Hi, new job for you. A defence fleet operator runs tracked vehicles with powered turrets and repairs them in its own workshops. It needs a sealed servo motor, with a holding brake and angle feedback, that bolts to the turret gearbox it already has. We'd make 200 a year. It's a premium product: a vehicle off the road costs them more than the motor, so wear parts must be replaceable by a fitter.

The vehicle supplies 150 V DC at up to 136 A, and there's a cabinet elsewhere for electronics. We need 17.9 kW at 2,850 rpm (60 N m) for ten minutes from cold, 25 N m all day in 45 °C air, and 120 N m for short peaks, both ways. With the power off it must hold 80 N m. The shaft carries a pinion of up to 5 kg and sees 2 kN sideways, 35 mm out from the mounting face. There's no cooling air or water. It gets dust and hosing, so IP65, with gearbox oil at the front.

The face is IEC FT165: pilot 130 x 3.5 mm, four M10 threads in our part on a 165 mm circle, bolts coming from the gearbox side. The shaft end is 22 mm k6, 72 mm long, with a 6 mm key and an M16 x 1.5 tip. Their looms end in VG 95234 style bayonet plugs, one with four heavy poles and one with twelve signal ways, both coming from above. Keep it within 700 mm long, 235 wide and 270 high without the plugs, and under 85 kg, with points to hang it from a crane. We're a turning and milling shop with a winding bench. Our lathe takes 550 mm at most, and any tooling has to make sense at this volume.

**Design reasoning**

**What the turret asks for**

60 N m at 2,850 rpm is 60 x 298 rad/s = 17.9 kW. The supply gives 150 x 136 = 20.4 kW, so motor and drive together may lose 2.5 kW. A closed motor can't shed its share of that for long, so heat shapes the design as much as torque does. The mechanical worst case is 120 N m together with 2 kN on the pinion.

**1. Brushless, straight onto the gearbox**

A brushed motor would need simpler electronics, but its brushes wear and leave carbon dust in a sealed case. I choose a three-phase permanent-magnet motor, with its drive in the cabinet.

A motor at three times the speed with its own reducer would need only a third of the torque. It would also have less surface to cool it, and add gears and oil to maintain. Direct drive wins.

**2. Long and slim**

Torque grows with bore squared times length, so a fatter motor could be shorter. At the 235 mm width limit, though, the 56 mm that the power connector needs above the body would make it 291 mm high, over the 270 allowed. I take a 185 mm square body, a 105 mm stator bore and a 260 mm stack. At 60 N m the air-gap shear is 60 / (2π x 0.0525² x 0.26) = 13 kPa, which is modest.

The winding has 36 slots and 8 poles and is laid out for 28 V per 1,000 rpm and 0.47 N m/A. That gives 80 V at full speed, or 113 V at the crest, under the 150 V bus. Rated torque takes 60 / 0.47 = 128 A.

The rotor carries forty samarium-cobalt magnets on flats, under a glass band with 0.8 mm of clearance. Threaded plates at both ends take balance weights.

**3. Getting heat out without a fan**

A fan would add length and clog with mud, so the body is a finned extrusion in 6063 aluminium, with at least 8 mm of wall between fin grooves and stator.

Aluminium grows away from steel: 165 mm x 11.4 µm/m K x 110 K = 0.21 mm by 130 °C. A plain shrink fit of 0.1 mm would be loose by then and let in an insulating air gap. So the stack has 0.1 mm of interference cold and is bonded with epoxy that cures at 130 °C in the 0.1 mm gap then open. Cooling squeezes the film.

I estimate 0.9 kW lost in the motor at full power, 22 kJ/K stored and 8 to 10 W/K shed. Ten minutes then warms the mass by 0.9 x 600 / 22 = 25 K, while steady running would need about 100 K. Hence the short-time rating. Three thermistors on the end turns report overheating.

**4. Bearings that stay tight in hot aluminium**

A 90 mm seat cut straight into aluminium would open by 0.1 mm over 100 K. Both bearings therefore sit in steel liners with 0.16 mm of interference.

- **Front:** a 6308, sliding against a wave spring. Over the 358 mm between bearings, body and shaft part by 0.4 mm per 100 K, and the spring takes that up.
- **Rear:** a 6307, clamped by a retainer and a locknut, so that brake hub and resolver keep their place.

The 2 kN load puts 2,000 x 417.5 / 358 = 2.33 kN on the front bearing, about 2.5 kN with the pinion's weight and its share of the rotor. Against a rating of about 41 kN that is some 26,000 h at full speed.

**5. The shaft end and the keys**

The 22 mm end is given, so I check it. The drive keyway leaves a core circle of 18.5 mm. At its inner end, 120 N m gives 97 MPa of shear and 2,000 N x 25 mm gives 80 MPa of bending, together 185 MPa. Quenched and tempered 42CrMo4 yields above 600 MPa. Fatigue at the keyway's notch isn't shown and must be worked out before release. The drive key bears on the pinion with 10.9 kN / (2.5 x 44 mm) = 99 MPa.

One piece reaching to the resolver would be 580 mm long, too long for the lathe. The shaft stops at 497 mm, and a pinned stub carries the resolver.

**6. Brake and feedback at the back**

Both sit behind the rear bearing, away from gearbox oil and within a fitter's reach. The bought brake is applied by springs and released by 24 V, so losing power sets it. Six springs of 400 N on two friction faces at 53.5 mm give about 90 N m at a friction of 0.35. Its hub key is the most heavily loaded: 6 kN / (3 x 14 mm) = 143 MPa, where C45 yields at about 340.

An encoder would put electronics beside a hot brake. A resolver is only windings and iron. Its carrier is steel, to screen it from the brake's field.

**7. Wiring that can be undone**

The power insert reaches 18 mm behind its seat. On the body itself it would end 2.3 mm from the end turns, so it stands on a 34 mm pedestal. Phase leads are 25 mm², with a spare loop each, and their crimp pins release with a tool. The earth lead is 16 mm² and has the longest pin.

Three coded plugs part the resolver, brake and thermistor wires. They use ten of the twelve signal ways.

**8. Keeping water and oil out**

Each of the four spigot joints has a 2.5 mm O-ring in a 2 mm deep groove, squeezed by 20 %. Silicone gaskets seal connectors and side covers. The two-lip shaft seal comes out from the front once the motor is off the gearbox and the pinion off its shaft.

Three corner covers give a view of the brazed lead joints, and the fourth covers the inner earth screw.

**Making it, 200 a year**

- **Body:** extruded, then bored through in one set-up so that both ends share an axis.
- **Flange, rear shield, rear cover:** 6061 aluminium, turned and milled. Spigot and liner bore of flange and shield are each cut in one chucking.
- **Rear housing:** sand-cast A356. Its wire box and screw lobes would waste a billet, and a pattern suits this volume. It needs draft and 4 mm fillets.
- **Laminations:** 520 stator and 130 rotor sheets per motor, 130,000 a year in all, call for progressive dies.
- **Shaft and liners:** turned and ground. The shaft's seal land is hardened.
- **Signal plate, nameplate and gaskets:** cut from sheet, without dies.
- **Bought:** bearings, brake, resolver, magnets, connectors, seals and fasteners.

**Putting it together**

1. Fit liner and wave spring to the flange and screw it to the body.
2. Bond the wound stator into the hot body, against the flange's spigot.
3. Connect the earth, bring the leads up through the pedestal and close the power connector while the rear is open.
4. Build and balance the rotor, fit its bearings and clamp the rear one in the shield.
5. Guide the rotor in on a fixture, because the magnets pull sideways.
6. Fit brake, stub, rear housing, carrier and resolver. Turn the resolver to the back EMF and clamp it.
7. Plug in, close the covers, screw on the lifting lugs, then fit shaft seal and drive key.

For service, the rear cover comes off with two screws and two eyes, and two M6 threads jack it off its O-ring. Removing carrier and housing then opens the way to the brake.

**Check against the brief**

The power pins must pass the test named under weak spots before the motor is released.

- **17.9 kW for ten minutes:** voltage fits on paper. Torque takes all the drive's rated 128 A, so hot magnets, being weaker, call for a larger drive. Temperature is to be tested.
- **25 N m all day at 45 °C:** laid out for 30 N m; to be tested.
- **120 N m peak:** shaft and keys don't yield, but fatigue is open. The supply's power allows it only below half speed, and the motor needs 255 A, with only 256 A from the drive, so this needs the larger drive too; to be tested.
- **Supply, 136 A:** met if total losses stay within 2.5 kW; to be tested.
- **Holding 80 N m:** rated at 90, but missed if friction falls below 0.31. The maker must guarantee 80 N m hot, or the brake must grow.
- **2 kN and a 5 kg pinion:** nothing yields; the shaft's fatigue is open.
- **IP65 and gearbox oil:** to be tested.
- **Size:** met, 635.5 x 210 x 241 mm over eyes, flange ear and connector, within 700 x 235 x 270.
- **Mass:** met. The pieces add up to about 70 kg, and the specification gives 77 kg, under the 85 allowed.
- **Gearbox face and shaft end:** met, with pilot 130 x 3.5, M10 on 165 and end 22 x 72 mm.
- **Plugs:** ways and direction as asked; the buyer must confirm shell sizes and pin layouts.
- **Wear parts:** met for seal and brake; new bearings mean drawing the rotor out on a fixture. Each of the operator's workshops gets a copy of ours, not yet designed, with its first motors, since no fitter can hold the rotor off the stator by hand.
- **Lathe:** met, 497 mm of 550.
- **Lifting:** met. Two eyes at the rear hang the motor shaft down, but they mustn't be pulled sideways, and the motor is bolted on level. So two lugs milled from 6061 stand on top, 110 and 280 mm behind the mounting face, with the centre of gravity between them at about 235 mm. The wall there is 10 mm, too thin for an eye bolt's thread, so each lug spreads its pull over four M5 screws. It has a 12 mm hole for a shackle. If one lug took all 82 kg, pinion included, on a sling leaning 45°, a screw would see 804 / 4 + 804 x 22 / (2 x 44) = 400 N, or about 5 MPa in its thread, where 6063 bears some 100.
- **Cost and tooling:** not costed. Dies and pattern must be priced before they're ordered.

Weak spots that stay open:

- The power pins carry 80 A for good when hot, so 128 A is for the short duty only. The thermistors don't feel the pins, so the drive times that duty and then holds the current to 80 A r.m.s. over each minute, which leaves room for short peaks. A test in 45 °C air must show whether the pins stand the ten minutes, and how soon full current may return. They make 2.6 times their lasting heat then; if that's too much, they and the buyer's plug must grow.
- The stator is bonded in, so a burnt winding costs the body too. The buyer must say whether that will do.
- The rear housing is used as cast, so its M8 screws are tightened to only 7 N m.
- No shock level was given, so vibration on a tracked vehicle is still to be tested. The buyer must give one, so that mounting and housing screws can be worked out.

design.py (build123d, millimetres) builds the pieces and their assembly, and ends with product, the parts list, where each made piece names the folder of its shop programs. Its other words: bodies: what moves as one, the first standing still; joins: how the copies of a body hold; joints: a tree, each at 0 in the pose drawn; cables: drawn only; order: each copy with the way it comes from, and how far; show: about six seconds of the product at work; yearly: how many are made in a year; spec: the ratings, loads, sizes and flows of such a product; drives: what moves each axis; tools: tool points with their payload. Part 1 of 3:

FILE: design.py
"""Sealed brushless servo motor, 150 V DC, 17.9 kW for ten minutes, with holding brake and resolver.

Pieces on the motor's axis have z along the shaft toward the drive end, y up and x to the far side.
A station Z_... is a distance along that axis from the mounting face.
"""
import math

from build123d import *


# ---------------------------------------------------------------- outside
HALF = 92.5  # half the square; height of the axis
FLANGE_T, BODY_L, NECK_L, PLATE_T, HOUSING_L, COVER_T = 36, 342, 13, 13, 118, 11
Z_BODY = -FLANGE_T
Z_SHIELD = Z_BODY - BODY_L
Z_HOUSING = Z_SHIELD - NECK_L - PLATE_T
Z_COVER = Z_HOUSING - HOUSING_L
CORNERS = (45, 135, 225, 315)
LEAD = 0.5  # lead-in chamfer
PLAY, BACK_PLAY, COVER_PLAY = 0.04, 0.06, 0.12  # clearance on the diameter of a spigot that centres, of the housing's and of the cover's
# Steel in aluminium loses 0.0114 of its interference for each metre of diameter and each kelvin
# The stator is bonded as well as shrunk in. Stack and body are joined at 130 C, where they have 0.1 of play, and a class H epoxy cures in that
# gap before they cool. So the film stays squeezed up to that heat, as under a shrink fit of 0.2, and no air parts the stack from the fins.
# 120 N m shears its 1300 cm2 by 0.01 MPa; at 150 C it is pulled by 3 MPa
SHRINK = 0.1
LINER_SHRINK = 0.16  # of a bearing's liner: it grips up to 155 C
CORD, RING_W, RING_DEEP = 2.5, 3.3, 2  # O-rings and their grooves
GASKET_T, GASKET_GAP = 1, 0.8  # flat gaskets, free and squeezed
CLEAR = {3: 3.4, 4: 4.5, 5: 5.5, 6: 6.6, 8: 9}  # clearance holes
PITCH = {3: 0.5, 4: 0.7, 5: 0.8, 6: 1, 8: 1.25, 10: 1.5}
CORE = {3: 2.5, 4: 3.3, 5: 4.2, 6: 5, 8: 6.8, 10: 8.5}  # tap drills

# finned body
BORE = 165
BAND, FIN_PITCH, GROOVE_W, FIN_EDGE = 38, 8.7, 5, 0.8
GROOVE_DEPTHS = (4, 7, 10, 13, 10, 13, 13)  # from the band outward; they leave a wall of 8 round the stator
Z_PAD, FLUTE_W = -309, 4.76  # the two grooves beside the top band end at the pedestal's pad, so they are milled
NOTCH, NOTCH_R = 80, 4.5  # the two full corners
CUT_BACK_D = 219  # the two other corners
FLAT_AT, FLAT_L, Z_SIDE = 97, 81, -307  # corner flats under the side covers
POCKET_L, POCKET_W, POCKET_R, POCKET_FLOOR, WINDOW_L = 58, 26, 4.5, 95, 31
JOINT_ANGLES, BOND_ANGLE, BOND_U = CORNERS[1:], CORNERS[0], 12  # three covers lie over the lead joints, the fourth over the inner earth screw
Z_POWER, LEAD_HOLE, POWER_PITCH = -338, 31, 32
POWER_THREAD, POWER_DRILL = 7.5, 9  # blind, so that no water follows the screws in
Z_EARTH, EARTH_THREAD, EARTH_DRILL = -42.5, 7, 9
TIE_R, END_SCREW_R, BESIDE = 95, 91.5, 9  # screw circles; degrees off the corner
END_THREAD, SHIELD_THREAD, SIDE_THREAD = 18, 13, 8.5
DOWEL_D, DOWEL_DEEP, DOWEL_ANGLE, REAM_STOCK = 6, 10, CORNERS[0] - BESIDE, 0.2

# front flange; its face is the face mounting IM B14, IEC 60072-1 FT165: pilot 130 x 3.5 and four tapped holes M10 on PCD 165. The bolts come
# through the gearbox's flange, since the fins leave no room for heads on the motor's side
PILOT_D, PILOT_H, MOUNT_CIRCLE, MOUNT_SIZE, MOUNT_THREAD = 130, 3.5, 165, 10, 16
FLANGE_R, FLANGE_EDGE = 15, 1
EAR_OUT, EAR_Y, EAR_TIP, EAR_UPPER, EAR_LOWER, EAR_BLEND, EAR_EDGE = 117.5, 48, 20, 69, 17, 10, 1.5
EAR_HOLE, EAR_HOLE_OUT = 11, 105
FRONT_SPIGOT, FRONT_RING_AT, FRONT_SINK, FRONT_SINK_D = 12, 4, 10, 14
RECESS_D, FRONT_RECESS_D, FRONT_HUB_D, FRONT_RECESS_FLOOR = 154, 152, 108, -16  # room for the end turns
SEAL_BORE, SEAL_D, SEAL_W, SEAL_STOP, SHAFT_HOLE = 35, 52, 7, -4, 42  # the seal is changed from outside

# rear shield, housing and cover
ROUND_R, WALL_R, LOBE_R = 48, 88.5, 10.5  # corner of the square plates; barrel; lobes round the screws
SHIELD_SPIGOT, SHIELD_RING_AT, BACK_SPIGOT_D, BACK_SPIGOT, BACK_RING_AT = 8, 2.2, 170, 7, 1.7
SHIELD_HUB_D, SHIELD_RECESS, SHIELD_HOLE, SHIELD_SINK, SHIELD_SINK_D = 110, 10, 72, 7, 11
WIRE_R, WIRE_ANGLE = 68, 300  # way of the sensor lead
GROMMET_D, GROMMET_BORE, GROMMET_HEAD_D, GROMMET_HEAD_T = 10, 4, 14, 2  # the grommet's hole passes the sensor's plug
DRAFT, CAST_FILLET = 1.2, 4
FOOT_T, FOOT_SEAT, SEAT_W, SEAT_L, RIM_T = 20, 18.5, 16, 48, 9.5
RIB_OUT, RIB_EDGE, RELIEF_R = 73, 3, 7.5
BOX_W, BOX_TOP, BOX_L, BOX_R, STEP_W = 82, 106, 72, 6, 81
ROOM_D, LEDGE_AT, LEDGE_T, LEDGE_BORE, MOUTH_D = 166, 90, 8, 120, 156
WIRE_ROOM_W, WIRE_ROOM_TOP, WIRE_ROOM_FROM, WIRE_ROOM_TO = 64, 93, 54, 108
SIGNAL_X, SIGNAL_AT, SIGNAL_HOLE, SIGNAL_PITCH, SIGNAL_THREAD = 14, 95.5, 20, 23, 7.5
COVER_LOBE_T, CROWN_D, SCALLOP_D = 6, 176, 30  # the cover's round crown is cut back round its screws and eyes
COVER_DISH_D, COVER_DISH = 144, 5
JACK_R, JACK_ANGLES = 83, (121, 301)  # two M6 threads, by which screws push the cover off its O-ring
EYE_REACH, EYE_D, EYE_WIRE, EYE_COLLAR, EYE_SHANK, EYE_TURN = 35.5, 29, 5.5, 16, 16, 10

# side covers and the earth lug under one of them
SIDE_L, SIDE_W, SIDE_T, SIDE_R, SIDE_HOLLOW, SIDE_PITCH = 75, 42, 8, 2, 5.5, (67.5, 33.5)
LUG_W, LUG_T, LUG_HOLE, LUG_NECK, LUG_D, LUG_BORE, LUG_L, LUG_CRANK = 12, 2, 6.4, 13, 8.5, 6, 11, 35

# connectors, nameplate and earth stud
BASE_W, BASE_T, STEM_D, HEAD_W, HEAD_T, PEDESTAL_H, PEDESTAL_R = 47, 6.5, 37, 43, 6, 34, 4
POWER_SHELL = dict(flange=40, thick=3.5, pitch=POWER_PITCH, screw=4, barrel=33.5, height=20.5, back=30, back_l=8)
SIGNAL_SHELL = dict(flange=30, thick=3.2, pitch=SIGNAL_PITCH, screw=3, barrel=24.5, height=21, back=18, back_l=8)
SHELL_WALL, INSERT_TOP, RAMP_W, RAMP_DEEP, RAMP_DROP, RAMP_TURN = 2.5, 6, 2.6, 1.2, 11, 110
POWER_PIN_D, POWER_PIN_PITCH, PHASE_PIN_TOP, EARTH_PIN_TOP = 5.7, 11, 17.5, 19.5  # the earth pin makes first and breaks last
# The power insert runs on behind its shell and shuts each crimp in a cell of its own. From a pin to the shell there are 3.4 of creepage
# on the mating face and 16 at the rear
CRIMP_D, CRIMP_BORE, CRIMP_FROM, CRIMP_TO, INSERT_BACK = 9, 7, -1, -13, -18
SIGNAL_PLATE_W, SIGNAL_PLATE_T, SIGNAL_PLATE_R = 36, 4.76, 2.5
NAME_L, NAME_W, NAME_T, Z_NAME = 64, 29, 0.61, -192
BOSS_D, BOSS_H, STUD_L, STUD_IN = 12.5, 4.5, 26, 6

# lifting lugs on the top band, ahead of and behind the centre of gravity at about -235; the wall is too thin for eye bolts
Z_LIFTS, LIFT_L, LIFT_W, LIFT_T, LIFT_R, LIFT_PITCH = (-110, -280), 56, 34, 8, 3, (44, 23)
LIFT_WEB, LIFT_EYE_R, LIFT_EYE_H, LIFT_HOLE = 10, 12, 22, 12
LIFT_THREAD, LIFT_DRILL = 7.5, 9  # blind, like the pedestal's

# ---------------------------------------------------------------- inside
# stator: 36 slots, 8 poles, star; coils of 3 turns in 4 paths give 28 V at 1000 rpm and 0.47 N m/A
# Duty: at 17.9 kW it loses about 0.9 kW itself, and 2.5 kW at most together with its drive; it stores 22 kJ/K and sheds 8 to 10 W/K.
# So 60 N m at 2850 rpm is a short-time rating: 10 minutes from cold (S2), or a quarter of each minute (S3). It holds 30 N m, 64 A, for good.
STACK, STATOR_SHEET, ROTOR_SHEET = 260, 0.5, 2  # the rotor's yoke carries a steady flux, so its sheets are thick
STATOR_SHEETS, ROTOR_SHEETS = round(STACK / STATOR_SHEET), round(STACK / ROTOR_SHEET)  # each stack is made up to length, within half a sheet
Z_STACK = Z_BODY - FRONT_SPIGOT
Z_STACK_END = Z_STACK - STACK
AIR_BORE, SLOTS, TOOTH, SLOT_MOUTH, TIP_R, SLOT_IN, SLOT_OUT = 105, 36, 4.6, 2.6, 53.5, 54.7, 68.5
STACK_NOTCH = (3.6, 2.8)  # the sheets are stacked on four bars; guide blades in the body's windows clock the stack by the same notches
PAPER, WEDGE, CUFF, CUFF_T = 0.25, 1, 3, 0.5
TURNS_IN, TURNS_OUT, TURNS_GAP, TURNS_L, TURNS_R = 56, 73, 4, 29, 6
JOINT_D, JOINT_L, JOINT_R = 11, 23, 76  # sleeved, brazed joints between the four paths of a phase and its lead
PTC_D, PTC_L, PTC_R, PTC_ANGLES = 3, 10, 64.5, (210, 240, 270)  # 120 electrical degrees apart: one on a coil of each phase

# rotor
POLES, MAGNET_RINGS, POLE_FLAT, MAGNET_W, MAGNET_L, NIB = 8, 5, 45, 32, 51.5, 1
MAGNET_GAP = (STACK - MAGNET_RINGS * MAGNET_L) / (MAGNET_RINGS + 1)  # filled with glue; a row has 2.5 to spare between the plates
AIR_GAP, BAND_T, GLUE = 0.8, 0.5, 0.05
MAGNET_R = AIR_BORE / 2 - AIR_GAP - BAND_T
LIGHT_D, LIGHT_R = 8, 35
BALANCE_D, BALANCE_T, WEIGHT_R, WEIGHTS = 101, 8, 42, 8  # M6 threads for the set screws that a rotor needs to run within G 6.3

# bearings (bore, outside, width, inner ring, bore of the outer ring) and their liners
FRONT_BEARING, REAR_BEARING = (40, 90, 23, 56, 75), (35, 80, 21, 49.5, 66)
BEARING_FIT, LINER_PLAY, LINER_LIP = 0.012, 0.02, 3  # a liner's seat has this play once it is shrunk in
FRONT_LINER_D, FRONT_LIP_D, REAR_LINER_D, REAR_LIP_D = 98, 76, 87, 70
WAVE_GAP, WAVE_T, WAVE_D, WAVE_BORE, WAVES, WAVE_PRESS = 3, 0.8, 89.7, 78, 4, 0.2
Z_FRONT_BEARING = Z_BODY  # its rear face
Z_WAVE = Z_FRONT_BEARING + FRONT_BEARING[2]
Z_FRONT_LINER = Z_WAVE + WAVE_GAP + LINER_LIP
HUB_PROUD, NIP = 6, 0.2  # rear bearing ahead of the shield's face; what the retainer draws up
Z_REAR_SHOULDER = Z_SHIELD + HUB_PROUD
Z_REAR_BEARING = Z_REAR_SHOULDER - REAR_BEARING[2]
RETAINER_T, RETAINER_BORE, RETAINER_RELIEF, RETAINER_CIRCLE, RETAINER_SINK = 7, 46, 1, 98, 5.5

# shaft: drive end 22 k6 with a DIN 6885 key and an M16 x 1.5 tip
TIP_Z, TIP_D, TIP_L, DRIVE_D, FINE = 72, 16, 10, 22, 1.5
Z_LAND, COLLAR_D, CORE_D, CORE_NUT_D, MID_D, HUB_SEAT_D = 6, 54, 46, 45, 43, 30
Z_COLLAR = Z_STACK + BALANCE_T
Z_CORE_NUT = Z_STACK_END - BALANCE_T
TAKE_UP = 4  # what the core's nut can still draw up
Z_CORE_SHOULDER = Z_CORE_NUT + TAKE_UP
CORE_THREAD_L, RELIEF_W, RELIEF_DEEP, Z_HUB, Z_TAIL = 16, 3, 1.1, -405, -425
TAIL_BORE, TAIL_BORE_L, TAIL_THREAD = 16, 12, 26
TIP_THREAD = 19  # M8 centre thread as in DIN 332-2, for the end screw that holds the pinion or locks its nut
STUB_PIN_D, STUB_PIN_L, STUB_PIN_IN, STUB_PIN_SPOT = 3, 10, 6, (-11.5, 0)  # clocks the stub to the shaft, and so to the magnets
DRIVE_KEY, Z_DRIVE_KEY, KEY = (6, 6, 50, 3.5), 35, -30  # width, height, length, depth; its place and angle
CORE_KEY, HUB_KEY, KEY_ROOM, KEY_FIT = (8, 7, 250, 4), (8, 7, 18, 4), 0.3, 0.03
TAB_W, TAB_FLOOR, TAB_SLOT_L = 7, 13.5, 16  # slot 7 x 4 for the tab washer MB 7, as in DIN 5406
WASHER_TAB_W, WASHER_TAB_TIP = 5.7, 15  # that washer's tab: its width, and its tip from the axis
CORE_NUT, BEARING_NUT, LOCK_WASHER = (45, 65, 11), (35, 52, 8), (35.2, 57, 1.25)

# brake
Z_BRAKE = Z_HOUSING - BACK_SPIGOT
BRAKE_D, BRAKE_BORE, BRAKE_SCREW_R, BRAKE_ANGLES, BRAKE_THREAD = 160, 52, 71, (90, 210, 330), 15
BRAKE_FLANGE_T, DISC_T, DISC_D, ARMATURE_T, BRAKE_MAGNET_T, BRAKE_GAP = 5, 9, 126, 10, 43, 0.3
BRAKE_L = BRAKE_FLANGE_T + DISC_T + BRAKE_GAP + ARMATURE_T + BRAKE_MAGNET_T
COIL_IN, COIL_OUT, COIL_L, SLEEVE_D, HUB_D, SPLINES, SPLINE_H = 42, 58, 28, 13, 44, 18, 2
# Each spring has 7 active coils and ground ends, is 33.3 long when free, and presses the armature with 400 N
SPRING_D, SPRING_WIRE, SPRING_L, SPRING_R, SPRINGS, BRAKE_NOTCH, COIL_LEAD = 12.5, 2.5, 26, 34, 6, 10, (35, -34)

# resolver and its plugs
Z_CARRIER = Z_HOUSING - LEDGE_AT - LEDGE_T
CARRIER_D, CARRIER_T, CARRIER_SPIGOT, CARRIER_CUP_D, CARRIER_LIP, CARRIER_LIP_D = 152, 6, 4, 64, 3, 46
CARRIER_SCREW_R, CARRIER_ANGLES, CARRIER_TOP = 68, (30, 150, 270), 46
WINDOW_D, WINDOW_R, WINDOW_ANGLE = 18, 49, 310
RESOLVER_D, RESOLVER_L, RESOLVER_AIR, RESOLVER_BORE, RESOLVER_KEY = 52, 22, 32, 17, (3, 3, 14, 1.8)
Z_RESOLVER = Z_CARRIER - CARRIER_T - NIP  # its rear face
CLAMP_D, CLAMP_BORE, CLAMP_T, CLAMP_R, CLAMP_ANGLES = 78, 47, 1.9, 34.5, (0, 120, 240)
STUB_FLANGE_D, STUB_FLANGE_T, STUB_D, STUB_PLAY, CAP_D, CAP_T = 38, 8, 24, 0.01, 23, 3.3
HEADER_X, HEADER_Y, HEADER_W, HEADER_L, HEADER_H, HEADER_PITCH = 55, 0, 28, 16, 9, 20
PLUG_W, PLUG_H, PLUG_L, PLUG_IN, PLUG_PITCH = 7, 6, 14, 8, 9
PLUG_RIB, PLUG_CODES = 1.5, (-2.5, 2.5, 0)  # where the rib stands on the resolver's, the brake's and the sensor's plug: each fits its own socket only

STEEL, OLIVE = "zinc steel", "#39432d paint"


# ---------------------------------------------------------------- helpers
def polar(radius, angle):
    return radius * math.cos(math.radians(angle)), radius * math.sin(math.radians(angle))


def spots(radius, angles):
    return [polar(radius, a) for a in angles]


def grid(along, across, x=0, y=0):
    return [(x + i * along / 2, y + j * across / 2) for i, j in ((1, 1), (-1, 1), (-1, -1), (1, -1))]


def drilled(size, thread):
    """Depth of the tap drill for a blind thread."""
    return thread + 3 * PITCH[size]


def chamfered(points):
    """Opens each corner (r, z, chamfer) of a turned outline into two points."""
    out = []
    for k, (r, z, *chamfer_size) in enumerate(points):
        for other in (points[k - 1], points[(k + 1) % len(points)]) if chamfer_size else ():
            share = chamfer_size[0] / math.dist((r, z), other[:2])
            out.append((r + (other[0] - r) * share, z + (other[1] - z) * share))
        if not chamfer_size:
            out.append((r, z))
    return out


def half_section(points):
    with BuildSketch(Plane.XZ) as section:
        Polygon(*chamfered(points), align=None)
    return section.sketch


def ring_section(bore, outside, z0, z1, edge=0):
    corners = [(bore / 2, z0), (outside / 2, z0), (outside / 2, z1), (bore / 2, z1)]
    return half_section([(*c, edge) if edge and c[0] else c for c in corners])


def ring_groove(spigot_d, z):
    """An O-ring's groove from z upward: its diameter and its two flanks."""
    return spigot_d - 2 * RING_DEEP, z, z + RING_W


def groove_section(d, z0, z1):
    return ring_section(d, d + 4 * RING_DEEP, z0, z1)


def stepped_hole(d, length, drill, depth, point):
    tip = drill / 2 / math.tan(math.radians(point / 2))
    with BuildPart() as hole:
        beyond = [(drill / 2, -depth)] if depth > length else []
        revolve(half_section([(0, 0), (d / 2, 0), (d / 2, -length), (drill / 2, -length), *beyond, (0, -depth - tip)]), Axis.Z)
    return hole.part


def tapped(size, thread, depth=None, point=118):
    """A blind tapped hole from z = 0 down, with its tap drill."""
    return stepped_hole(size, thread, CORE[size], depth or drilled(size, thread), point)


def reamed(d, depth, beyond=1):
    """A blind reamed hole from z = 0 down; its pilot drill goes beyond."""
    return stepped_hole(d, depth, d - REAM_STOCK, depth + beyond, 118)


def facing_back(z):
    """A face that looks to the rear; its holes keep their x and y by back()."""
    return Plane((0, 0, z), x_dir=(1, 0, 0), z_dir=(0, 0, -1))


def back(points):
    return [(x, -y) for x, y in points]


def radial(angle, distance, z):
    """A face that looks outward at that angle, with its x along the motor's axis."""
    return Plane((*polar(distance, angle), z), x_dir=(0, 0, 1), z_dir=(*polar(1, angle), 0))


def lobed_outline():
    """The barrel with a lobe round each corner screw, joined by tangents."""
    lean = math.degrees(math.acos((WALL_R - LOBE_R) / TIE_R))
    with BuildSketch() as outline:
        with BuildLine():
            for a in CORNERS:
                lobe = [Vector(polar(TIE_R, a)) + Vector(polar(LOBE_R, a + k * lean)) for k in (-1, 0, 1)]
                Polyline(polar(WALL_R, a - lean), lobe[0])
                ThreePointArc(*lobe)
                Polyline(lobe[2], polar(WALL_R, a + lean))
                ThreePointArc(*spots(WALL_R, (a + lean, a + 45, a + 90 - lean)))
        make_face()
    return outline.sketch


def square_outline(stock=0):
    with BuildSketch() as outline:
        RectangleRounded(2 * (HALF + stock), 2 * (HALF + stock), ROUND_R + stock)
    return outline.sketch


TIE_SPOTS = spots(TIE_R, CORNERS)
END_SPOTS = spots(END_SCREW_R, [a + BESIDE for a in CORNERS])
MOUNT_SPOTS = spots(MOUNT_CIRCLE / 2, CORNERS)
RETAINER_SPOTS = spots(RETAINER_CIRCLE / 2, CORNERS)
BRAKE_SPOTS = spots(BRAKE_SCREW_R, BRAKE_ANGLES)
CARRIER_SPOTS = spots(CARRIER_SCREW_R, CARRIER_ANGLES)
CLAMP_SPOTS = spots(CLAMP_R, CLAMP_ANGLES)
HEADER_SPOTS = [(HEADER_X + k * HEADER_PITCH / 2, HEADER_Y + HEADER_L * 3 / 4) for k in (-1, 1)]
DOWEL_SPOT = polar(END_SCREW_R, DOWEL_ANGLE)
SIDE_SPOTS = grid(*SIDE_PITCH)
LIFT_SPOTS = grid(*LIFT_PITCH)
POWER_SPOTS = grid(POWER_PITCH, POWER_PITCH)
SIGNAL_SPOTS = grid(SIGNAL_PITCH, SIGNAL_PITCH)
PIN_SPOTS = grid(POWER_PIN_PITCH, POWER_PIN_PITCH)
PHASE_SPOTS, EARTH_SPOT = [PIN_SPOTS[k] for k in (2, 3, 0)], PIN_SPOTS[1]
JACK_SPOTS = spots(JACK_R, JACK_ANGLES)
WEIGHT_SPOTS = spots(WEIGHT_R, range(0, 360, 360 // WEIGHTS))
WINDOW_U = (WINDOW_L - POCKET_L) / 2


# ---------------------------------------------------------------- housing
def body_profile():
    """The extruded section, without its bore."""
    grooves = [(BAND / 2 + GROOVE_W / 2 + k * FIN_PITCH, depth) for k, depth in enumerate(GROOVE_DEPTHS)]
    with BuildSketch() as profile:
        Circle(CUT_BACK_D / 2)
        with Locations((-HALF / 2, HALF / 2), (HALF / 2, -HALF / 2)):
            Rectangle(HALF, HALF)
        Rectangle(2 * HALF, 2 * HALF, mode=Mode.INTERSECT)
        with Locations((-NOTCH - HALF / 2, NOTCH + HALF / 2), (NOTCH + HALF / 2, -NOTCH - HALF / 2)):
            RectangleRounded(HALF, HALF, NOTCH_R, mode=Mode.SUBTRACT)
        for face in range(4):
            full = 1 if face % 2 else -1  # the side on which this face has its full corner
            for across, depth in grooves[1:] if face == 1 else grooves:
                with Locations(Rot(0, 0, 90 * face)):
                    with Locations(*[(HALF, side * across) for side in (full, -full) if side == full or across < grooves[-1][0]]):
                        SlotOverall(2 * depth, GROOVE_W, mode=Mode.SUBTRACT)
        tips = [v for v in profile.vertices() if max(abs(v.X), abs(v.Y)) > HALF - 0.01 or abs(math.hypot(v.X, v.Y) - CUT_BACK_D / 2) < 0.01]
        fillet(tips, FIN_EDGE)
    return profile.sketch


FLUTE_SPOTS = [(side * (BAND + GROOVE_W) / 2, HALF - GROOVE_DEPTHS[0] + FLUTE_W / 2) for side in (-1, 1)]


def flute():
    """The cut of a ball mill from the body's front end to the pad; its ball runs along z."""
    with BuildPart() as cut:
        with BuildSketch(Plane.XZ) as plan:
            with Locations((0, (Z_PAD - Z_BODY + FLUTE_W) / 2)):
                SlotOverall(Z_BODY - Z_PAD + FLUTE_W, FLUTE_W, rotation=90)
        extrude(amount=FLUTE_W, dir=(0, 1, 0))
        revolve(split(plan.sketch, Plane.YZ, mode=Mode.PRIVATE), Axis.Z, -180)
    return cut.part


def make_finned_body():
    """z = 0 is the front end."""
    flats = [radial(angle, FLAT_AT, Z_SIDE - Z_BODY) for angle in CORNERS]
    with BuildPart() as body:
        extrude(body_profile(), amount=BODY_L, dir=(0, 0, -1))
        revolve(half_section([(0, 0), (BORE / 2 + 1, 0), (BORE / 2, -1), (BORE / 2, 1 - BODY_L), (BORE / 2 + 1, -BODY_L), (0, -BODY_L)]), Axis.Z, mode=Mode.SUBTRACT)
        with BuildSketch(*flats):
            Rectangle(FLAT_L, HALF)
        extrude(amount=HALF / 2, mode=Mode.SUBTRACT)
        with BuildSketch(*flats):
            RectangleRounded(POCKET_L, POCKET_W, POCKET_R)
        extrude(amount=POCKET_FLOOR - FLAT_AT, mode=Mode.SUBTRACT)
        with BuildSketch(*flats):
            with Locations((WINDOW_U, 0)):
                RectangleRounded(WINDOW_L, POCKET_W, POCKET_R)
        extrude(amount=-HALF / 4, mode=Mode.SUBTRACT)
        with Locations(radial(BOND_ANGLE, POCKET_FLOOR, Z_SIDE + BOND_U - Z_BODY)):  # M6
            Hole(6 / 2, HALF / 4)
        with Locations(*FLUTE_SPOTS):
            add(flute(), mode=Mode.SUBTRACT)
        with Locations(*flats):
            with Locations(*SIDE_SPOTS):
                add(tapped(3, SIDE_THREAD), mode=Mode.SUBTRACT)
        with Locations(radial(90, HALF, Z_POWER - Z_BODY)):
            Hole(LEAD_HOLE / 2, HALF / 4)
            with Locations(*POWER_SPOTS):
                add(tapped(4, POWER_THREAD, POWER_DRILL, 180), mode=Mode.SUBTRACT)
        with Locations(radial(90, HALF, Z_EARTH - Z_BODY)):
            add(tapped(6, EARTH_THREAD, EARTH_DRILL, 180), mode=Mode.SUBTRACT)
        with Locations(*[radial(90, HALF, z - Z_BODY) for z in Z_LIFTS]):
            with Locations(*LIFT_SPOTS):
                add(tapped(5, LIFT_THREAD, LIFT_DRILL, 180), mode=Mode.SUBTRACT)
        with Locations(*END_SPOTS):
            add(tapped(8, END_THREAD), mode=Mode.SUBTRACT)
        with Locations(DOWEL_SPOT):
            add(reamed(DOWEL_D, DOWEL_DEEP, 0), mode=Mode.SUBTRACT)
        with Locations(facing_back(-BODY_L)):
            with Locations(*back(TIE_SPOTS)):
                add(tapped(8, END_THREAD), mode=Mode.SUBTRACT)
            with Locations(*back(END_SPOTS)):
                add(tapped(6, SHIELD_THREAD), mode=Mode.SUBTRACT)
            with Locations(*back([DOWEL_SPOT])):
                add(reamed(DOWEL_D, DOWEL_DEEP, 0), mode=Mode.SUBTRACT)
    return body.part


def flange_outline():
    """The square with its ear on the near side."""
    ear = [(-HALF, EAR_UPPER), (-EAR_OUT, EAR_Y + EAR_TIP / 2), (-EAR_OUT, EAR_Y - EAR_TIP / 2), (-HALF, EAR_LOWER)]
    with BuildSketch() as outline:
        Polygon((HALF, -HALF), (HALF, HALF), (-HALF, HALF), *ear, (-HALF, -HALF), align=None)
        fillet([v for v in outline.vertices() if abs(v.Y) > HALF - 0.01], FLANGE_R)
        fillet([v for v in outline.vertices() if v.X < 0 and min(abs(v.Y - EAR_UPPER), abs(v.Y - EAR_LOWER)) < 0.01], EAR_BLEND)
        fillet(outline.vertices().group_by(Axis.X)[0], EAR_EDGE)
    return outline.sketch


SPIGOT_R = (BORE - PLAY) / 2
FLANGE_GROOVE = ring_groove(BORE, Z_BODY - FRONT_RING_AT - RING_W)
FLANGE_BORE = [(FRONT_LINER_D / 2 + LEAD, Z_BODY), (FRONT_LINER_D / 2, Z_BODY + LEAD), (FRONT_LINER_D / 2, Z_FRONT_LINER), (SHAFT_HOLE / 2, Z_FRONT_LINER)]
SEAL_SEAT = [(SEAL_D / 2 + LEAD, PILOT_H), (SEAL_D / 2, PILOT_H - LEAD), (SEAL_D / 2, SEAL_STOP), (SHAFT_HOLE / 2, SEAL_STOP)]


def make_front_flange():
    """z = 0 is the mounting face."""
    with BuildPart() as flange:
        extrude(flange_outline(), amount=FLANGE_T, dir=(0, 0, -1))
        chamfer(flange.faces().sort_by(Axis.Z)[-1].edges(), FLANGE_EDGE)
        revolve(half_section([(0, 0), (PILOT_D / 2, 0), (PILOT_D / 2, PILOT_H, LEAD), (0, PILOT_H)]), Axis.Z)
        revolve(half_section([(RECESS_D / 2, Z_BODY), (SPIGOT_R, Z_BODY), (SPIGOT_R, Z_STACK, 1), (RECESS_D / 2, Z_STACK)]), Axis.Z)
        revolve(groove_section(*FLANGE_GROOVE), Axis.Z, mode=Mode.SUBTRACT)
        revolve(half_section([(0, Z_BODY), *FLANGE_BORE, *SEAL_SEAT[::-1], (0, PILOT_H)]), Axis.Z, mode=Mode.SUBTRACT)
        revolve(ring_section(FRONT_HUB_D, FRONT_RECESS_D, Z_BODY, FRONT_RECESS_FLOOR), Axis.Z, mode=Mode.SUBTRACT)
        with Locations(*END_SPOTS):
            CounterBoreHole(CLEAR[8] / 2, FRONT_SINK_D / 2, FRONT_SINK, FLANGE_T)
        with Locations(*MOUNT_SPOTS):
            add(tapped(MOUNT_SIZE, MOUNT_THREAD), mode=Mode.SUBTRACT)
        with Locations((-EAR_HOLE_OUT, EAR_Y)):
            Hole(EAR_HOLE / 2)
        with Locations(facing_back(Z_BODY)):
            with Locations(*back([DOWEL_SPOT])):
                add(reamed(DOWEL_D, DOWEL_DEEP), mode=Mode.SUBTRACT)
    return flange.part


SHIELD_T = NECK_L + PLATE_T
SHIELD_BACK = -SHIELD_T - BACK_SPIGOT
LINER_FLOOR = HUB_PROUD - REAR_BEARING[2] - LINER_LIP
HUB_FACE = HUB_PROUD - NIP
SHIELD_GROOVES = ring_groove(BORE, SHIELD_RING_AT), ring_groove(BACK_SPIGOT_D, -SHIELD_T - BACK_RING_AT - RING_W)
SHIELD_BORE = [(REAR_LINER_D / 2 + LEAD, HUB_FACE), (REAR_LINER_D / 2, HUB_FACE - LEAD), (REAR_LINER_D / 2, LINER_FLOOR), (SHIELD_HOLE / 2, LINER_FLOOR), (SHIELD_HOLE / 2, SHIELD_BACK)]


def make_rear_shield():
    """z = 0 lies on the body's rear end."""
    with BuildPart() as shield:
        extrude(lobed_outline(), amount=NECK_L, dir=(0, 0, -1))
        with BuildSketch(Plane.XY.offset(-NECK_L)):
            add(square_outline())
        extrude(amount=-PLATE_T)
        revolve(half_section([(0, 0), (SPIGOT_R, 0), (SPIGOT_R, SHIELD_SPIGOT, 1), (RECESS_D / 2, SHIELD_SPIGOT), (RECESS_D / 2, HUB_FACE), (0, HUB_FACE)]), Axis.Z)
        spigot = (BACK_SPIGOT_D - BACK_PLAY) / 2
        revolve(half_section([(0, -SHIELD_T), (spigot, -SHIELD_T), (spigot, SHIELD_BACK, LEAD), (0, SHIELD_BACK)]), Axis.Z)
        for groove in SHIELD_GROOVES:
            revolve(groove_section(*groove), Axis.Z, mode=Mode.SUBTRACT)
        revolve(half_section([(0, HUB_FACE), *SHIELD_BORE, (0, SHIELD_BACK)]), Axis.Z, mode=Mode.SUBTRACT)
        revolve(ring_section(SHIELD_HUB_D, RECESS_D, -SHIELD_RECESS, SHIELD_SPIGOT), Axis.Z, mode=Mode.SUBTRACT)
        with Locations(*TIE_SPOTS):
            Hole(CLEAR[8] / 2)
        with Locations(DOWEL_SPOT):
            Hole(DOWEL_D / 2)
        with Locations(facing_back(-SHIELD_T)):
            with Locations(*back(END_SPOTS)):
                CounterBoreHole(CLEAR[6] / 2, SHIELD_SINK_D / 2, SHIELD_SINK, SHIELD_T)
        with Locations(facing_back(SHIELD_BACK)):
            with Locations(*back(RETAINER_SPOTS)):
                CounterBoreHole(CLEAR[5] / 2, SHIELD_SINK_D / 2, RETAINER_SINK)
            with Locations(polar(WIRE_R, -WIRE_ANGLE)):
                CounterBoreHole(GROMMET_D / 2, GROMMET_HEAD_D / 2, GROMMET_HEAD_T)
            with Locations(*back(BRAKE_SPOTS)):
                add(tapped(8, BRAKE_THREAD), mode=Mode.SUBTRACT)
    return shield.part


SLOPE = math.tan(math.radians(DRAFT))
SIGNAL_PAD = Plane((SIGNAL_X, BOX_TOP, -SIGNAL_AT), x_dir=(0, 0, 1), z_dir=(0, 1, 0))
SEAT_FLOOR = TIE_R - RELIEF_R
HOUSING_FRONT_BORE = [(BACK_SPIGOT_D / 2 + 1, 0), (BACK_SPIGOT_D / 2, -1), (BACK_SPIGOT_D / 2, -BACK_SPIGOT - 1), (ROOM_D / 2 - 1, -BACK_SPIGOT - 1)]
HOUSING_REAR_BORE = [(MOUTH_D / 2 + 1, -HOUSING_L), (MOUTH_D / 2, 1 - HOUSING_L), (MOUTH_D / 2, -LEDGE_AT - LEDGE_T), (LEDGE_BORE / 2, -LEDGE_AT - LEDGE_T, LEAD), (LEDGE_BORE / 2, -LEDGE_AT)]


def drafted_slab(z_front, z_rear, front_draft, rear_draft):
    """A slab across the axis whose cast faces lean back from the parting at y = 0."""
    reach = 1.5 * HALF
    front, rear = (z_front + front_draft * SLOPE * HALF, z_front - front_draft * SLOPE * (reach - HALF)), (z_rear - rear_draft * SLOPE * HALF, z_rear + rear_draft * SLOPE * (reach - HALF))
    with BuildPart() as slab:
        with BuildSketch(Plane.YZ):
            Polygon((0, rear[0]), (reach, rear[1]), (reach, front[1]), (0, front[0]), (-reach, front[1]), (-reach, rear[1]), align=None)
        extrude(amount=reach, both=True)
    return slab.part


def cast_fillet(z, way):
    """The blend between the barrel and a face at z; way is the direction in which the barrel leaves it."""
    with BuildSketch(Plane.XZ) as blend:
        with Locations((WALL_R + CAST_FILLET / 2 - 1, z + way * (CAST_FILLET / 2 - 1))):
            Rectangle(CAST_FILLET + 2, CAST_FILLET + 2)
        with Locations((WALL_R + CAST_FILLET, z + way * CAST_FILLET)):
            Circle(CAST_FILLET + 0.1, mode=Mode.SUBTRACT)
    return blend.sketch


def side_blends(width, top):
    """The cast fillets between the barrel and the sides of a block that has this width at its top."""
    foot = math.sqrt(WALL_R ** 2 - (width / 2) ** 2)
    side = width / 2 + SLOPE * (top - foot)
    centre = Vector(side + CAST_FILLET, math.sqrt((WALL_R + CAST_FILLET) ** 2 - (side + CAST_FILLET) ** 2))
    with BuildSketch() as blends:
        Polygon((side - 2, centre.Y), centre, centre * 0.9, (side - 2, 0.9 * centre.Y), align=None)
        with Locations(centre):
            Circle(CAST_FILLET + 0.1, mode=Mode.SUBTRACT)
        mirror(about=Plane.YZ)
    return blends.sketch


def step_section(top=HALF):
    """The step between the foot and the box, with its drafted sides."""
    low, side = HALF * 3 / 4, STEP_W / 2
    with BuildSketch() as section:
        Polygon(*[(k * (side + SLOPE * (HALF - y)), y) for k, y in ((1, low), (1, top), (-1, top), (-1, low))], align=None)
    return section.sketch


def box_skirt():
    """The cast fillet between the step and the box's front."""
    reach = CAST_FILLET + SLOPE * (BOX_TOP - HALF - CAST_FILLET)
    with BuildPart() as skirt:
        with BuildSketch(Plane((0, HALF + CAST_FILLET, BOX_L - HOUSING_L + reach), x_dir=(1, 0, 0), z_dir=(0, -1, 0))) as plan:
            RectangleRounded(BOX_W + 2 * reach, BOX_L / 2, BOX_R + reach, align=(Align.CENTER, Align.MAX))
        rim = plan.sketch.wire()
        extrude(amount=CAST_FILLET + 1)
        with BuildSketch(Plane(rim @ 0, z_dir=rim % 0)):
            Circle(CAST_FILLET + 0.1)
        sweep(path=rim, mode=Mode.SUBTRACT)
        extrude(step_section(BOX_TOP), amount=HOUSING_L, both=True, mode=Mode.INTERSECT)
    return skirt.part


def housing_skin(stock=0):
    """The housing's outside as cast, with that stock on the faces that are machined. It parts at y = 0."""
    machined = 1 if stock else 0
    screw = polar(TIE_R, CORNERS[0])[0]
    rim_face = RIM_T - HOUSING_L
    with BuildPart() as foot:
        add(drafted_slab(stock, -FOOT_T, machined, 1))
        revolve(cast_fillet(-FOOT_T, -1), Axis.Z)
        extrude(square_outline(stock), amount=HOUSING_L / 2, both=True, mode=Mode.INTERSECT)
    with BuildPart() as rim:
        add(drafted_slab(rim_face, -HOUSING_L - stock, 1, machined))
        revolve(cast_fillet(rim_face, 1), Axis.Z)
        extrude(lobed_outline(), amount=2 * HOUSING_L, both=True, mode=Mode.INTERSECT)
    with BuildPart() as box:
        with BuildSketch(Plane((0, BOX_TOP + stock, BOX_L - HOUSING_L), x_dir=(1, 0, 0), z_dir=(0, -1, 0))):
            RectangleRounded(BOX_W, 2 * BOX_L, BOX_R, align=(Align.CENTER, Align.MAX))
        extrude(amount=BOX_TOP / 3 + stock, taper=-DRAFT)
        add(drafted_slab(0, -HOUSING_L - stock, 0, machined), mode=Mode.INTERSECT)
    with BuildPart() as skin:
        with BuildSketch(Plane.XY.offset(-FOOT_T / 2)):
            rib = screw - RELIEF_R
            ribs = Polygon((RIB_OUT + 2 * SLOPE * rib, 0), (RIB_OUT, rib), (-RIB_OUT, rib), (-RIB_OUT - 2 * SLOPE * rib, 0), (-RIB_OUT, -rib), (RIB_OUT, -rib), align=None)
            fillet([v for v in ribs.vertices() if abs(v.Y) > 1], RIB_EDGE)
            Circle(WALL_R)
            with PolarLocations(math.hypot(rib + HALF / 2, rib + HALF / 2), 4, CORNERS[0], rotate=False):
                RectangleRounded(HALF, HALF, RELIEF_R, mode=Mode.SUBTRACT)
        extrude(amount=FOOT_T / 2 + rim_face - RIM_T / 2)
        add([foot.part, rim.part, box.part])
        with BuildSketch(Plane.XY.offset(BOX_L - HOUSING_L - BOX_R)):
            add(side_blends(BOX_W, BOX_TOP))
        extrude(amount=BOX_R + RIM_T / 2 - BOX_L)
        with BuildSketch(Plane.XY.offset(-FOOT_T / 2)):
            add([step_section(), side_blends(STEP_W, HALF)])
        extrude(amount=BOX_L - HOUSING_L)
        add(box_skirt())
    return skin.part


def housing_room(stock=0):
    """The cored room for brake and wires, less that stock on the faces that are machined."""
    ledge = -LEDGE_AT - LEDGE_T - stock
    with BuildPart() as room:
        with BuildSketch(Plane.XZ) as section:
            Polygon((0, 0), (ROOM_D / 2, 0), (ROOM_D / 2, -LEDGE_AT), (LEDGE_BORE / 2 - stock, -LEDGE_AT), (LEDGE_BORE / 2 - stock, ledge),
                    (MOUTH_D / 2 - stock, ledge), (MOUTH_D / 2 - stock, -HOUSING_L), (0, -HOUSING_L), align=None)
            fillet([v for v in section.vertices() if abs(v.X - ROOM_D / 2) < 0.01 and v.Y < -1], CAST_FILLET)
            if stock:
                fillet([v for v in section.vertices() if math.dist((v.X, v.Y), (MOUTH_D / 2 - stock, ledge)) < 0.01], CAST_FILLET)
        revolve(axis=Axis.Z)
        with BuildSketch(Plane((0, WIRE_ROOM_TOP, -(WIRE_ROOM_FROM + WIRE_ROOM_TO) / 2), x_dir=(1, 0, 0), z_dir=(0, -1, 0))):
            RectangleRounded(WIRE_ROOM_W, WIRE_ROOM_TO - WIRE_ROOM_FROM, BOX_R)
        extrude(amount=WIRE_ROOM_TOP * 0.6, taper=-DRAFT)
        fillet(room.faces().sort_by(Axis.Y)[-1].edges(), CAST_FILLET / 2 + 0.5)
    return room.part


def make_rear_housing():
    """z = 0 lies on the rear shield."""
    with BuildPart() as housing:
        add(housing_skin())
        add(housing_room(), mode=Mode.SUBTRACT)
        revolve(half_section([(0, 0), *HOUSING_FRONT_BORE, (0, -BACK_SPIGOT - 1)]), Axis.Z, mode=Mode.SUBTRACT)
        revolve(half_section([(0, -HOUSING_L), *HOUSING_REAR_BORE, (0, -LEDGE_AT)]), Axis.Z, mode=Mode.SUBTRACT)
        with BuildSketch(*[radial(a, SEAT_FLOOR, -FOOT_SEAT - SEAT_W / 2) for a in CORNERS]):  # seats for the screw heads; a ball-end driver passes the rim
            SlotOverall(SEAT_L, SEAT_W, rotation=90)
        extrude(amount=HALF / 3, mode=Mode.SUBTRACT)
        with Locations(*TIE_SPOTS):
            Hole(CLEAR[8] / 2, FOOT_SEAT + 1)
        with Locations(DOWEL_SPOT):
            add(reamed(DOWEL_D, DOWEL_DEEP), mode=Mode.SUBTRACT)
        with Locations(facing_back(-HOUSING_L)):
            with Locations(*back(TIE_SPOTS)):  # M8, for the cover
                Hole(8 / 2, 2 * RIM_T)
        with Locations(facing_back(-LEDGE_AT - LEDGE_T)):
            with Locations(*back(CARRIER_SPOTS)):
                Hole(5 / 2, LEDGE_T + 1)
        with Locations(SIGNAL_PAD):
            Hole(SIGNAL_HOLE / 2, BOX_TOP - WIRE_ROOM_TOP + 1)
            with Locations(*SIGNAL_SPOTS):
                add(tapped(3, SIGNAL_THREAD), mode=Mode.SUBTRACT)
    return housing.part


COVER_GROOVE = ring_groove(MOUTH_D, BACK_RING_AT)


def make_rear_cover():
    """z = 0 lies on the housing."""
    with BuildPart() as cover:
        extrude(lobed_outline(), amount=COVER_LOBE_T, dir=(0, 0, -1))
        revolve(half_section([(0, -COVER_LOBE_T), (CROWN_D / 2, -COVER_LOBE_T), (CROWN_D / 2, -COVER_T, LEAD), (0, -COVER_T)]), Axis.Z)
        with Locations(facing_back(-COVER_T)):
            with Locations(*back(TIE_SPOTS)):
                Hole(SCALLOP_D / 2, COVER_T - COVER_LOBE_T)
        spigot = (MOUTH_D - COVER_PLAY) / 2
        revolve(half_section([(0, 0), (spigot, 0), (spigot, BACK_SPIGOT, LEAD), (0, BACK_SPIGOT)]), Axis.Z)
        revolve(groove_section(*COVER_GROOVE), Axis.Z, mode=Mode.SUBTRACT)
        with Locations((0, 0, BACK_SPIGOT)):
            Hole(COVER_DISH_D / 2, BACK_SPIGOT + COVER_DISH)
        with Locations(*TIE_SPOTS):
            Hole(CLEAR[8] / 2)
        with Locations(*JACK_SPOTS):  # M6
            Hole(6 / 2)
    return cover.part


def make_side_cover():
    with BuildPart() as cover:
        with BuildSketch():
            RectangleRounded(SIDE_L, SIDE_W, SIDE_R)
        extrude(amount=SIDE_T)
        chamfer(cover.faces().sort_by(Axis.Z)[-1].edges(), LEAD)
        with BuildSketch():
            RectangleRounded(POCKET_L, POCKET_W, POCKET_R)
        extrude(amount=SIDE_HOLLOW, mode=Mode.SUBTRACT)
        with Locations(*SIDE_SPOTS):
            Hole(CLEAR[3] / 2)
    return cover.part


def make_side_gasket():
    with BuildPart() as gasket:
        with BuildSketch():
            RectangleRounded(SIDE_L, SIDE_W, SIDE_R)
            RectangleRounded(POCKET_L, POCKET_W, POCKET_R, mode=Mode.SUBTRACT)
            with Locations(*SIDE_SPOTS):
                Circle(CLEAR[3] / 2, mode=Mode.SUBTRACT)
        extrude(amount=GASKET_T)
    return gasket.part


def square_pad(width, corner, bore, screws, size, thickness):
    with BuildPart() as pad:
        with BuildSketch():
            RectangleRounded(width, width, corner)
            Circle(bore / 2, mode=Mode.SUBTRACT)
            with Locations(*screws):
                Circle(CLEAR[size] / 2, mode=Mode.SUBTRACT)
        extrude(amount=thickness)
    return pad.part


def make_power_gasket():
    """One under the pedestal, one under the receptacle."""
    return square_pad(HEAD_W, PEDESTAL_R, LEAD_HOLE, POWER_SPOTS, 4, GASKET_T)


def make_signal_gasket():
    """One under the plate, one under the receptacle."""
    return square_pad(SIGNAL_SHELL["flange"] + 1, SIGNAL_PLATE_R, SIGNAL_HOLE, SIGNAL_SPOTS, 3, GASKET_T)


def make_signal_plate():
    return square_pad(SIGNAL_PLATE_W, SIGNAL_PLATE_R, SIGNAL_HOLE, SIGNAL_SPOTS, 3, SIGNAL_PLATE_T)


def make_pedestal():
    with BuildPart() as pedestal:
        with BuildSketch():
            RectangleRounded(BASE_W, BASE_W, PEDESTAL_R)
            with Locations(*POWER_SPOTS):
                Circle(CLEAR[4] / 2, mode=Mode.SUBTRACT)
        extrude(amount=BASE_T)
        Cylinder(STEM_D / 2, PEDESTAL_H, align=(Align.CENTER, Align.CENTER, Align.MIN))
        with BuildSketch(Plane.XY.offset(PEDESTAL_H)):
            RectangleRounded(HEAD_W, HEAD_W, PEDESTAL_R)
            with Locations(*POWER_SPOTS):  # M4; the key reaches the base's screws through them
                Circle(4 / 2, mode=Mode.SUBTRACT)
        extrude(amount=-HEAD_T)
        Hole(LEAD_HOLE / 2)
    return pedestal.part


def make_lifting_lug():
    """Its web stands along the motor's axis, in the plane of the slings."""
    with BuildPart() as lug:
        with BuildSketch():
            RectangleRounded(LIFT_L, LIFT_W, LIFT_R)
            with Locations(*LIFT_SPOTS):
                Circle(CLEAR[5] / 2, mode=Mode.SUBTRACT)
        extrude(amount=LIFT_T)
        with BuildSketch(Plane.XZ):
            Rectangle(2 * LIFT_EYE_R, LIFT_EYE_H, align=(Align.CENTER, Align.MIN))
            with Locations((0, LIFT_EYE_H)):
                Circle(LIFT_EYE_R)
                Circle(LIFT_HOLE / 2, mode=Mode.SUBTRACT)
        extrude(amount=LIFT_WEB / 2, both=True)
    return lug.part


def make_nameplate():
    with BuildPart() as plate:
        with BuildSketch():
            RectangleRounded(NAME_L, NAME_W, 1)
        extrude(amount=NAME_T)
    return plate.part


def make_earth_boss():
    """Tapped M6; it locks the stud in the body."""
    with BuildPart() as boss:
        revolve(half_section([(3, 0), (BOSS_D / 2, 0), (BOSS_D / 2, BOSS_H, LEAD), (3, BOSS_H)]), Axis.Z)
    return boss.part


# ---------------------------------------------------------------- stator
def slot_width(radius):
    half_pitch = math.pi / SLOTS
    return 2 * radius * math.tan(half_pitch) - TOOTH / math.cos(half_pitch)


def slot_outline(inset=0, start=SLOT_IN):
    """One slot along +x, from start to its round bottom."""
    near, far = slot_width(start) / 2 - inset, slot_width(SLOT_OUT) / 2 - inset
    with BuildSketch() as slot:
        with BuildLine():
            Polyline((SLOT_OUT, far), (start, near), (start, -near), (SLOT_OUT, -far))
            ThreePointArc((SLOT_OUT, -far), (SLOT_OUT + far, 0), (SLOT_OUT, far))
        make_face()
    return slot.sketch


SLOT_NECK = [(AIR_BORE / 2 - 1, -SLOT_MOUTH / 2), (TIP_R, -SLOT_MOUTH / 2), (SLOT_IN, -slot_width(SLOT_IN) / 2),
             (SLOT_IN, slot_width(SLOT_IN) / 2), (TIP_R, SLOT_MOUTH / 2), (AIR_BORE / 2 - 1, SLOT_MOUTH / 2)]


def make_stator_lamination():
    with BuildPart() as sheet:
        with BuildSketch():
            Circle((BORE + SHRINK) / 2)
            Circle(AIR_BORE / 2, mode=Mode.SUBTRACT)
            with PolarLocations(0, SLOTS):
                add(slot_outline(), mode=Mode.SUBTRACT)
                Polygon(*SLOT_NECK, align=None, mode=Mode.SUBTRACT)
            with PolarLocations(BORE / 2, len(CORNERS), CORNERS[0]):
                Rectangle(2 * STACK_NOTCH[1], STACK_NOTCH[0], mode=Mode.SUBTRACT)
        extrude(amount=STATOR_SHEET)
    return sheet.part


def make_slot_insulation():
    """Liners and wedges of all slots, drawn as one with the rear end insulator"""
    with BuildPart() as paper:
        with BuildSketch(Plane.XY.offset(-CUFF)):
            with PolarLocations(0, SLOTS):
                add(slot_outline(GLUE, SLOT_IN + GLUE))
        extrude(amount=STACK + 2 * CUFF)
        revolve(ring_section(2 * TIP_R, 2 * TURNS_OUT + 2, -CUFF_T, 0), Axis.Z)
        with BuildSketch(Plane.XY.offset(-CUFF)):
            with PolarLocations(0, SLOTS):
                add(slot_outline(GLUE + PAPER, SLOT_IN + WEDGE))
        extrude(amount=STACK + 2 * CUFF, mode=Mode.SUBTRACT)
    return paper.part


def make_winding():
    """Slot conductors, laced end turns with the brazed star point in them, and the three lead joints; z = 0 is the stack's rear face."""
    with BuildPart() as winding:
        with BuildSketch(Plane.XY.offset(-TURNS_L / 2)):
            with PolarLocations(0, SLOTS):
                add(slot_outline(2 * GLUE + PAPER, TURNS_IN + LEAD))
        extrude(amount=STACK + TURNS_L)
        with BuildSketch(Plane.XZ):
            middle = (TURNS_GAP + TURNS_L) / 2
            with Locations(*[((TURNS_IN + TURNS_OUT) / 2, z) for z in (-middle, STACK + middle)]):
                RectangleRounded(TURNS_OUT - TURNS_IN, TURNS_L - TURNS_GAP, TURNS_R)
        revolve(axis=Axis.Z)
        with BuildSketch(Plane.XY.offset(-TURNS_L)):
            with Locations(*spots(JOINT_R, JOINT_ANGLES)):
                Circle(JOINT_D / 2)
        extrude(amount=JOINT_L)
    return winding.part


def make_ptc_sensor():
    with BuildPart() as bead:
        Box(PTC_D, PTC_L, PTC_D)
        fillet(bead.edges().filter_by(Axis.Y).group_by(Axis.Z)[0], PTC_D / 3)
    return bead.part


# ---------------------------------------------------------------- rotor
Z_TIP_ROOT = TIP_Z - TIP_L
Z_CORE_THREAD = Z_CORE_NUT - CORE_THREAD_L
Z_CORE_KEY = Z_STACK - STACK / 2
FRONT_SEAT_D, REAR_SEAT_D = FRONT_BEARING[0] + BEARING_FIT, REAR_BEARING[0] + BEARING_FIT
CORE_SEAT_D, HUB_FIT_D = CORE_D - PLAY, HUB_SEAT_D - PLAY / 2
SHAFT_RELIEFS = [(TIP_D - 2 * RELIEF_DEEP, Z_TIP_ROOT, Z_TIP_ROOT + RELIEF_W),
                 (CORE_NUT_D - 2 * RELIEF_DEEP, Z_CORE_SHOULDER - RELIEF_W, Z_CORE_SHOULDER),
                 (REAR_BEARING[0] - 2 * RELIEF_DEEP, Z_REAR_BEARING + LEAD, Z_REAR_BEARING + LEAD + RELIEF_W)]
SHAFT_THREADS = [(TIP_D, TIP_Z, SHAFT_RELIEFS[0][2]), (CORE_NUT_D, Z_CORE_THREAD, SHAFT_RELIEFS[1][1]), (REAR_BEARING[0], Z_HUB, SHAFT_RELIEFS[2][1])]  # from the free end
Z_HUB_KEY = Z_TAIL + HUB_KEY[2] / 2  # the stub's flange shuts the key in


def shaft_outline(stock=0):
    """From the tip to the tail; stock is what the ground seats have on their radius before grinding."""
    drive, land, front, core, rear, hub = (d / 2 + stock for d in (DRIVE_D, SEAL_BORE, FRONT_SEAT_D, CORE_SEAT_D, REAR_SEAT_D, HUB_FIT_D))
    nut = REAR_BEARING[0] / 2
    return [(0, TIP_Z), (TIP_D / 2, TIP_Z, 1), (TIP_D / 2, Z_TIP_ROOT), (drive, Z_TIP_ROOT, LEAD), (drive, Z_LAND + 1), (drive + 1, Z_LAND), (land, Z_LAND, 1.5),
            (land, Z_WAVE + 1), (front, Z_WAVE + 1, 1), (front, Z_FRONT_BEARING), (COLLAR_D / 2, Z_FRONT_BEARING, LEAD), (COLLAR_D / 2, Z_COLLAR, LEAD),
            (core, Z_COLLAR), (core, Z_CORE_SHOULDER + LEAD), (CORE_NUT_D / 2, Z_CORE_SHOULDER), (CORE_NUT_D / 2, Z_CORE_THREAD + 1), (MID_D / 2, Z_CORE_THREAD),
            (MID_D / 2, Z_REAR_SHOULDER, LEAD), (rear, Z_REAR_SHOULDER), (rear, Z_REAR_BEARING + RELIEF_W), (nut, Z_REAR_BEARING + 1),
            (nut, Z_HUB, 1), (hub, Z_HUB), (hub, Z_TAIL, LEAD), (0, Z_TAIL)]

SHAFT_KEYWAYS = [(DRIVE_D / 2 - DRIVE_KEY[3], Z_DRIVE_KEY, DRIVE_KEY[2], DRIVE_KEY[0] - KEY_FIT),  # floor, middle, length, width
                 (CORE_D / 2 - CORE_KEY[3], Z_CORE_KEY, CORE_KEY[2], CORE_KEY[0]),
                 (HUB_SEAT_D / 2 - HUB_KEY[3], Z_HUB_KEY - HUB_KEY[0] / 2, HUB_KEY[2] + HUB_KEY[0], HUB_KEY[0]),  # runs out at the tail
                 (TAB_FLOOR, Z_HUB + TAB_SLOT_L / 2 - TAB_W / 2 + 1, TAB_SLOT_L + 4, TAB_W)]


def make_shaft():
    """z = 0 is the plane of the mounting face; the keyways lie toward +x."""
    with BuildPart() as shaft:
        revolve(half_section(shaft_outline()), Axis.Z)
        for relief in SHAFT_RELIEFS:
            revolve(groove_section(*relief), Axis.Z, mode=Mode.SUBTRACT)
        for floor, middle, length, width in SHAFT_KEYWAYS:
            with BuildSketch(radial(0, floor, middle)):
                SlotOverall(length, width)
            extrude(amount=width, mode=Mode.SUBTRACT)
        with Locations(facing_back(Z_TAIL)):
            add(tapped(6, TAIL_THREAD), mode=Mode.SUBTRACT)
            with Locations(*back([STUB_PIN_SPOT])):
                add(reamed(STUB_PIN_D, STUB_PIN_IN, 0), mode=Mode.SUBTRACT)
        with Locations((0, 0, TIP_Z)):
            add(tapped(8, TIP_THREAD), mode=Mode.SUBTRACT)
        revolve(half_section([(0, Z_TAIL), (TAIL_BORE / 2 + LEAD, Z_TAIL), (TAIL_BORE / 2, Z_TAIL + LEAD), (TAIL_BORE / 2, Z_TAIL + TAIL_BORE_L), (0, Z_TAIL + TAIL_BORE_L)]), Axis.Z, mode=Mode.SUBTRACT)
    return shaft.part


def rotor_rim():
    """Corners of the core's outline: a flat for each magnet between locating nibs."""
    side = MAGNET_W / 2 + 2 * GLUE
    pole = [(POLE_FLAT + NIB, -side), (POLE_FLAT, -side), (POLE_FLAT, side), (POLE_FLAT + NIB, side)]
    return [tuple(Vector(p).rotate(Axis.Z, k * 360 / POLES))[:2] for k in range(POLES) for p in pole]


CORE_KEYWAY = (CORE_D / 2 - CORE_KEY[3] + CORE_KEY[1] + KEY_ROOM, CORE_KEY[0] + PLAY)


def make_rotor_lamination():
    with BuildPart() as sheet:
        with BuildSketch():
            Polygon(*rotor_rim(), align=None)
            Circle(CORE_D / 2, mode=Mode.SUBTRACT)
            Rectangle(*CORE_KEYWAY, align=(Align.MIN, Align.CENTER), mode=Mode.SUBTRACT)
            with PolarLocations(LIGHT_R, POLES):
                Circle(LIGHT_D / 2, mode=Mode.SUBTRACT)
        extrude(amount=ROTOR_SHEET)
    return sheet.part


def make_magnet():
    with BuildPart() as magnet:
        with BuildSketch():
            Circle(MAGNET_R)
            with Locations((POLE_FLAT, 0)):
                Rectangle(MAGNET_W, MAGNET_W, align=(Align.MIN, Align.CENTER), mode=Mode.INTERSECT)
        extrude(amount=MAGNET_L)
    return magnet.part


def ring(bore, outside, length, edge=0):
    with BuildPart() as part:
        revolve(ring_section(bore, outside, 0, length, edge), Axis.Z)
    return part.part


def make_retaining_band():
    return ring(2 * MAGNET_R, 2 * (MAGNET_R + BAND_T), STACK)


def make_balance_plate():
    with BuildPart() as plate:
        revolve(ring_section(CORE_D, BALANCE_D, 0, BALANCE_T, LEAD), Axis.Z)
        with Locations(*WEIGHT_SPOTS):  # M6
            Hole(6 / 2)
    return plate.part


STUB_SEAT = Z_RESOLVER + RESOLVER_L - Z_TAIL
STUB_END = STUB_SEAT - RESOLVER_L + LEAD
STUB_SPIGOT_D, STUB_SEAT_D = TAIL_BORE - STUB_PLAY, RESOLVER_BORE - STUB_PLAY
STUB_HOLE_D, STUB_HOLE_L = STUB_PIN_D + 0.03, STUB_PIN_L - STUB_PIN_IN + 1
STUB_KEYWAY = (RESOLVER_BORE / 2 - RESOLVER_KEY[3], STUB_SEAT - RESOLVER_L / 2, RESOLVER_KEY[2], RESOLVER_KEY[0] - KEY_FIT)  # floor, middle, length, width


def stub_outline(stock=0):
    """From the spigot to the far end; stock is what the ground seats have on their radius before grinding."""
    spigot, seat = STUB_SPIGOT_D / 2 + stock, STUB_SEAT_D / 2 + stock
    return [(CLEAR[6] / 2, TAIL_BORE_L - 1), (spigot, TAIL_BORE_L - 1, LEAD + stock), (spigot, 0), (STUB_FLANGE_D / 2, 0), (STUB_FLANGE_D / 2, -STUB_FLANGE_T, LEAD),
            (STUB_D / 2, -STUB_FLANGE_T), (STUB_D / 2, STUB_SEAT, LEAD), (seat, STUB_SEAT), (seat, STUB_END, LEAD + stock), (CLEAR[6] / 2, STUB_END)]


def make_stub_shaft():
    """Holds the brake hub on and carries the resolver's rotor; a piece apart from the shaft for the lathe's length"""
    floor, middle, length, width = STUB_KEYWAY
    with BuildPart() as stub:
        revolve(half_section(stub_outline()), Axis.Z)
        with Locations(STUB_PIN_SPOT):
            add(reamed(STUB_HOLE_D, STUB_HOLE_L, 0), mode=Mode.SUBTRACT)
        with BuildSketch(radial(0, floor, middle)):
            SlotOverall(length, width)
        extrude(amount=width, mode=Mode.SUBTRACT)
    return stub.part


def make_rotor_cap():
    return ring(CLEAR[6], CAP_D, CAP_T)
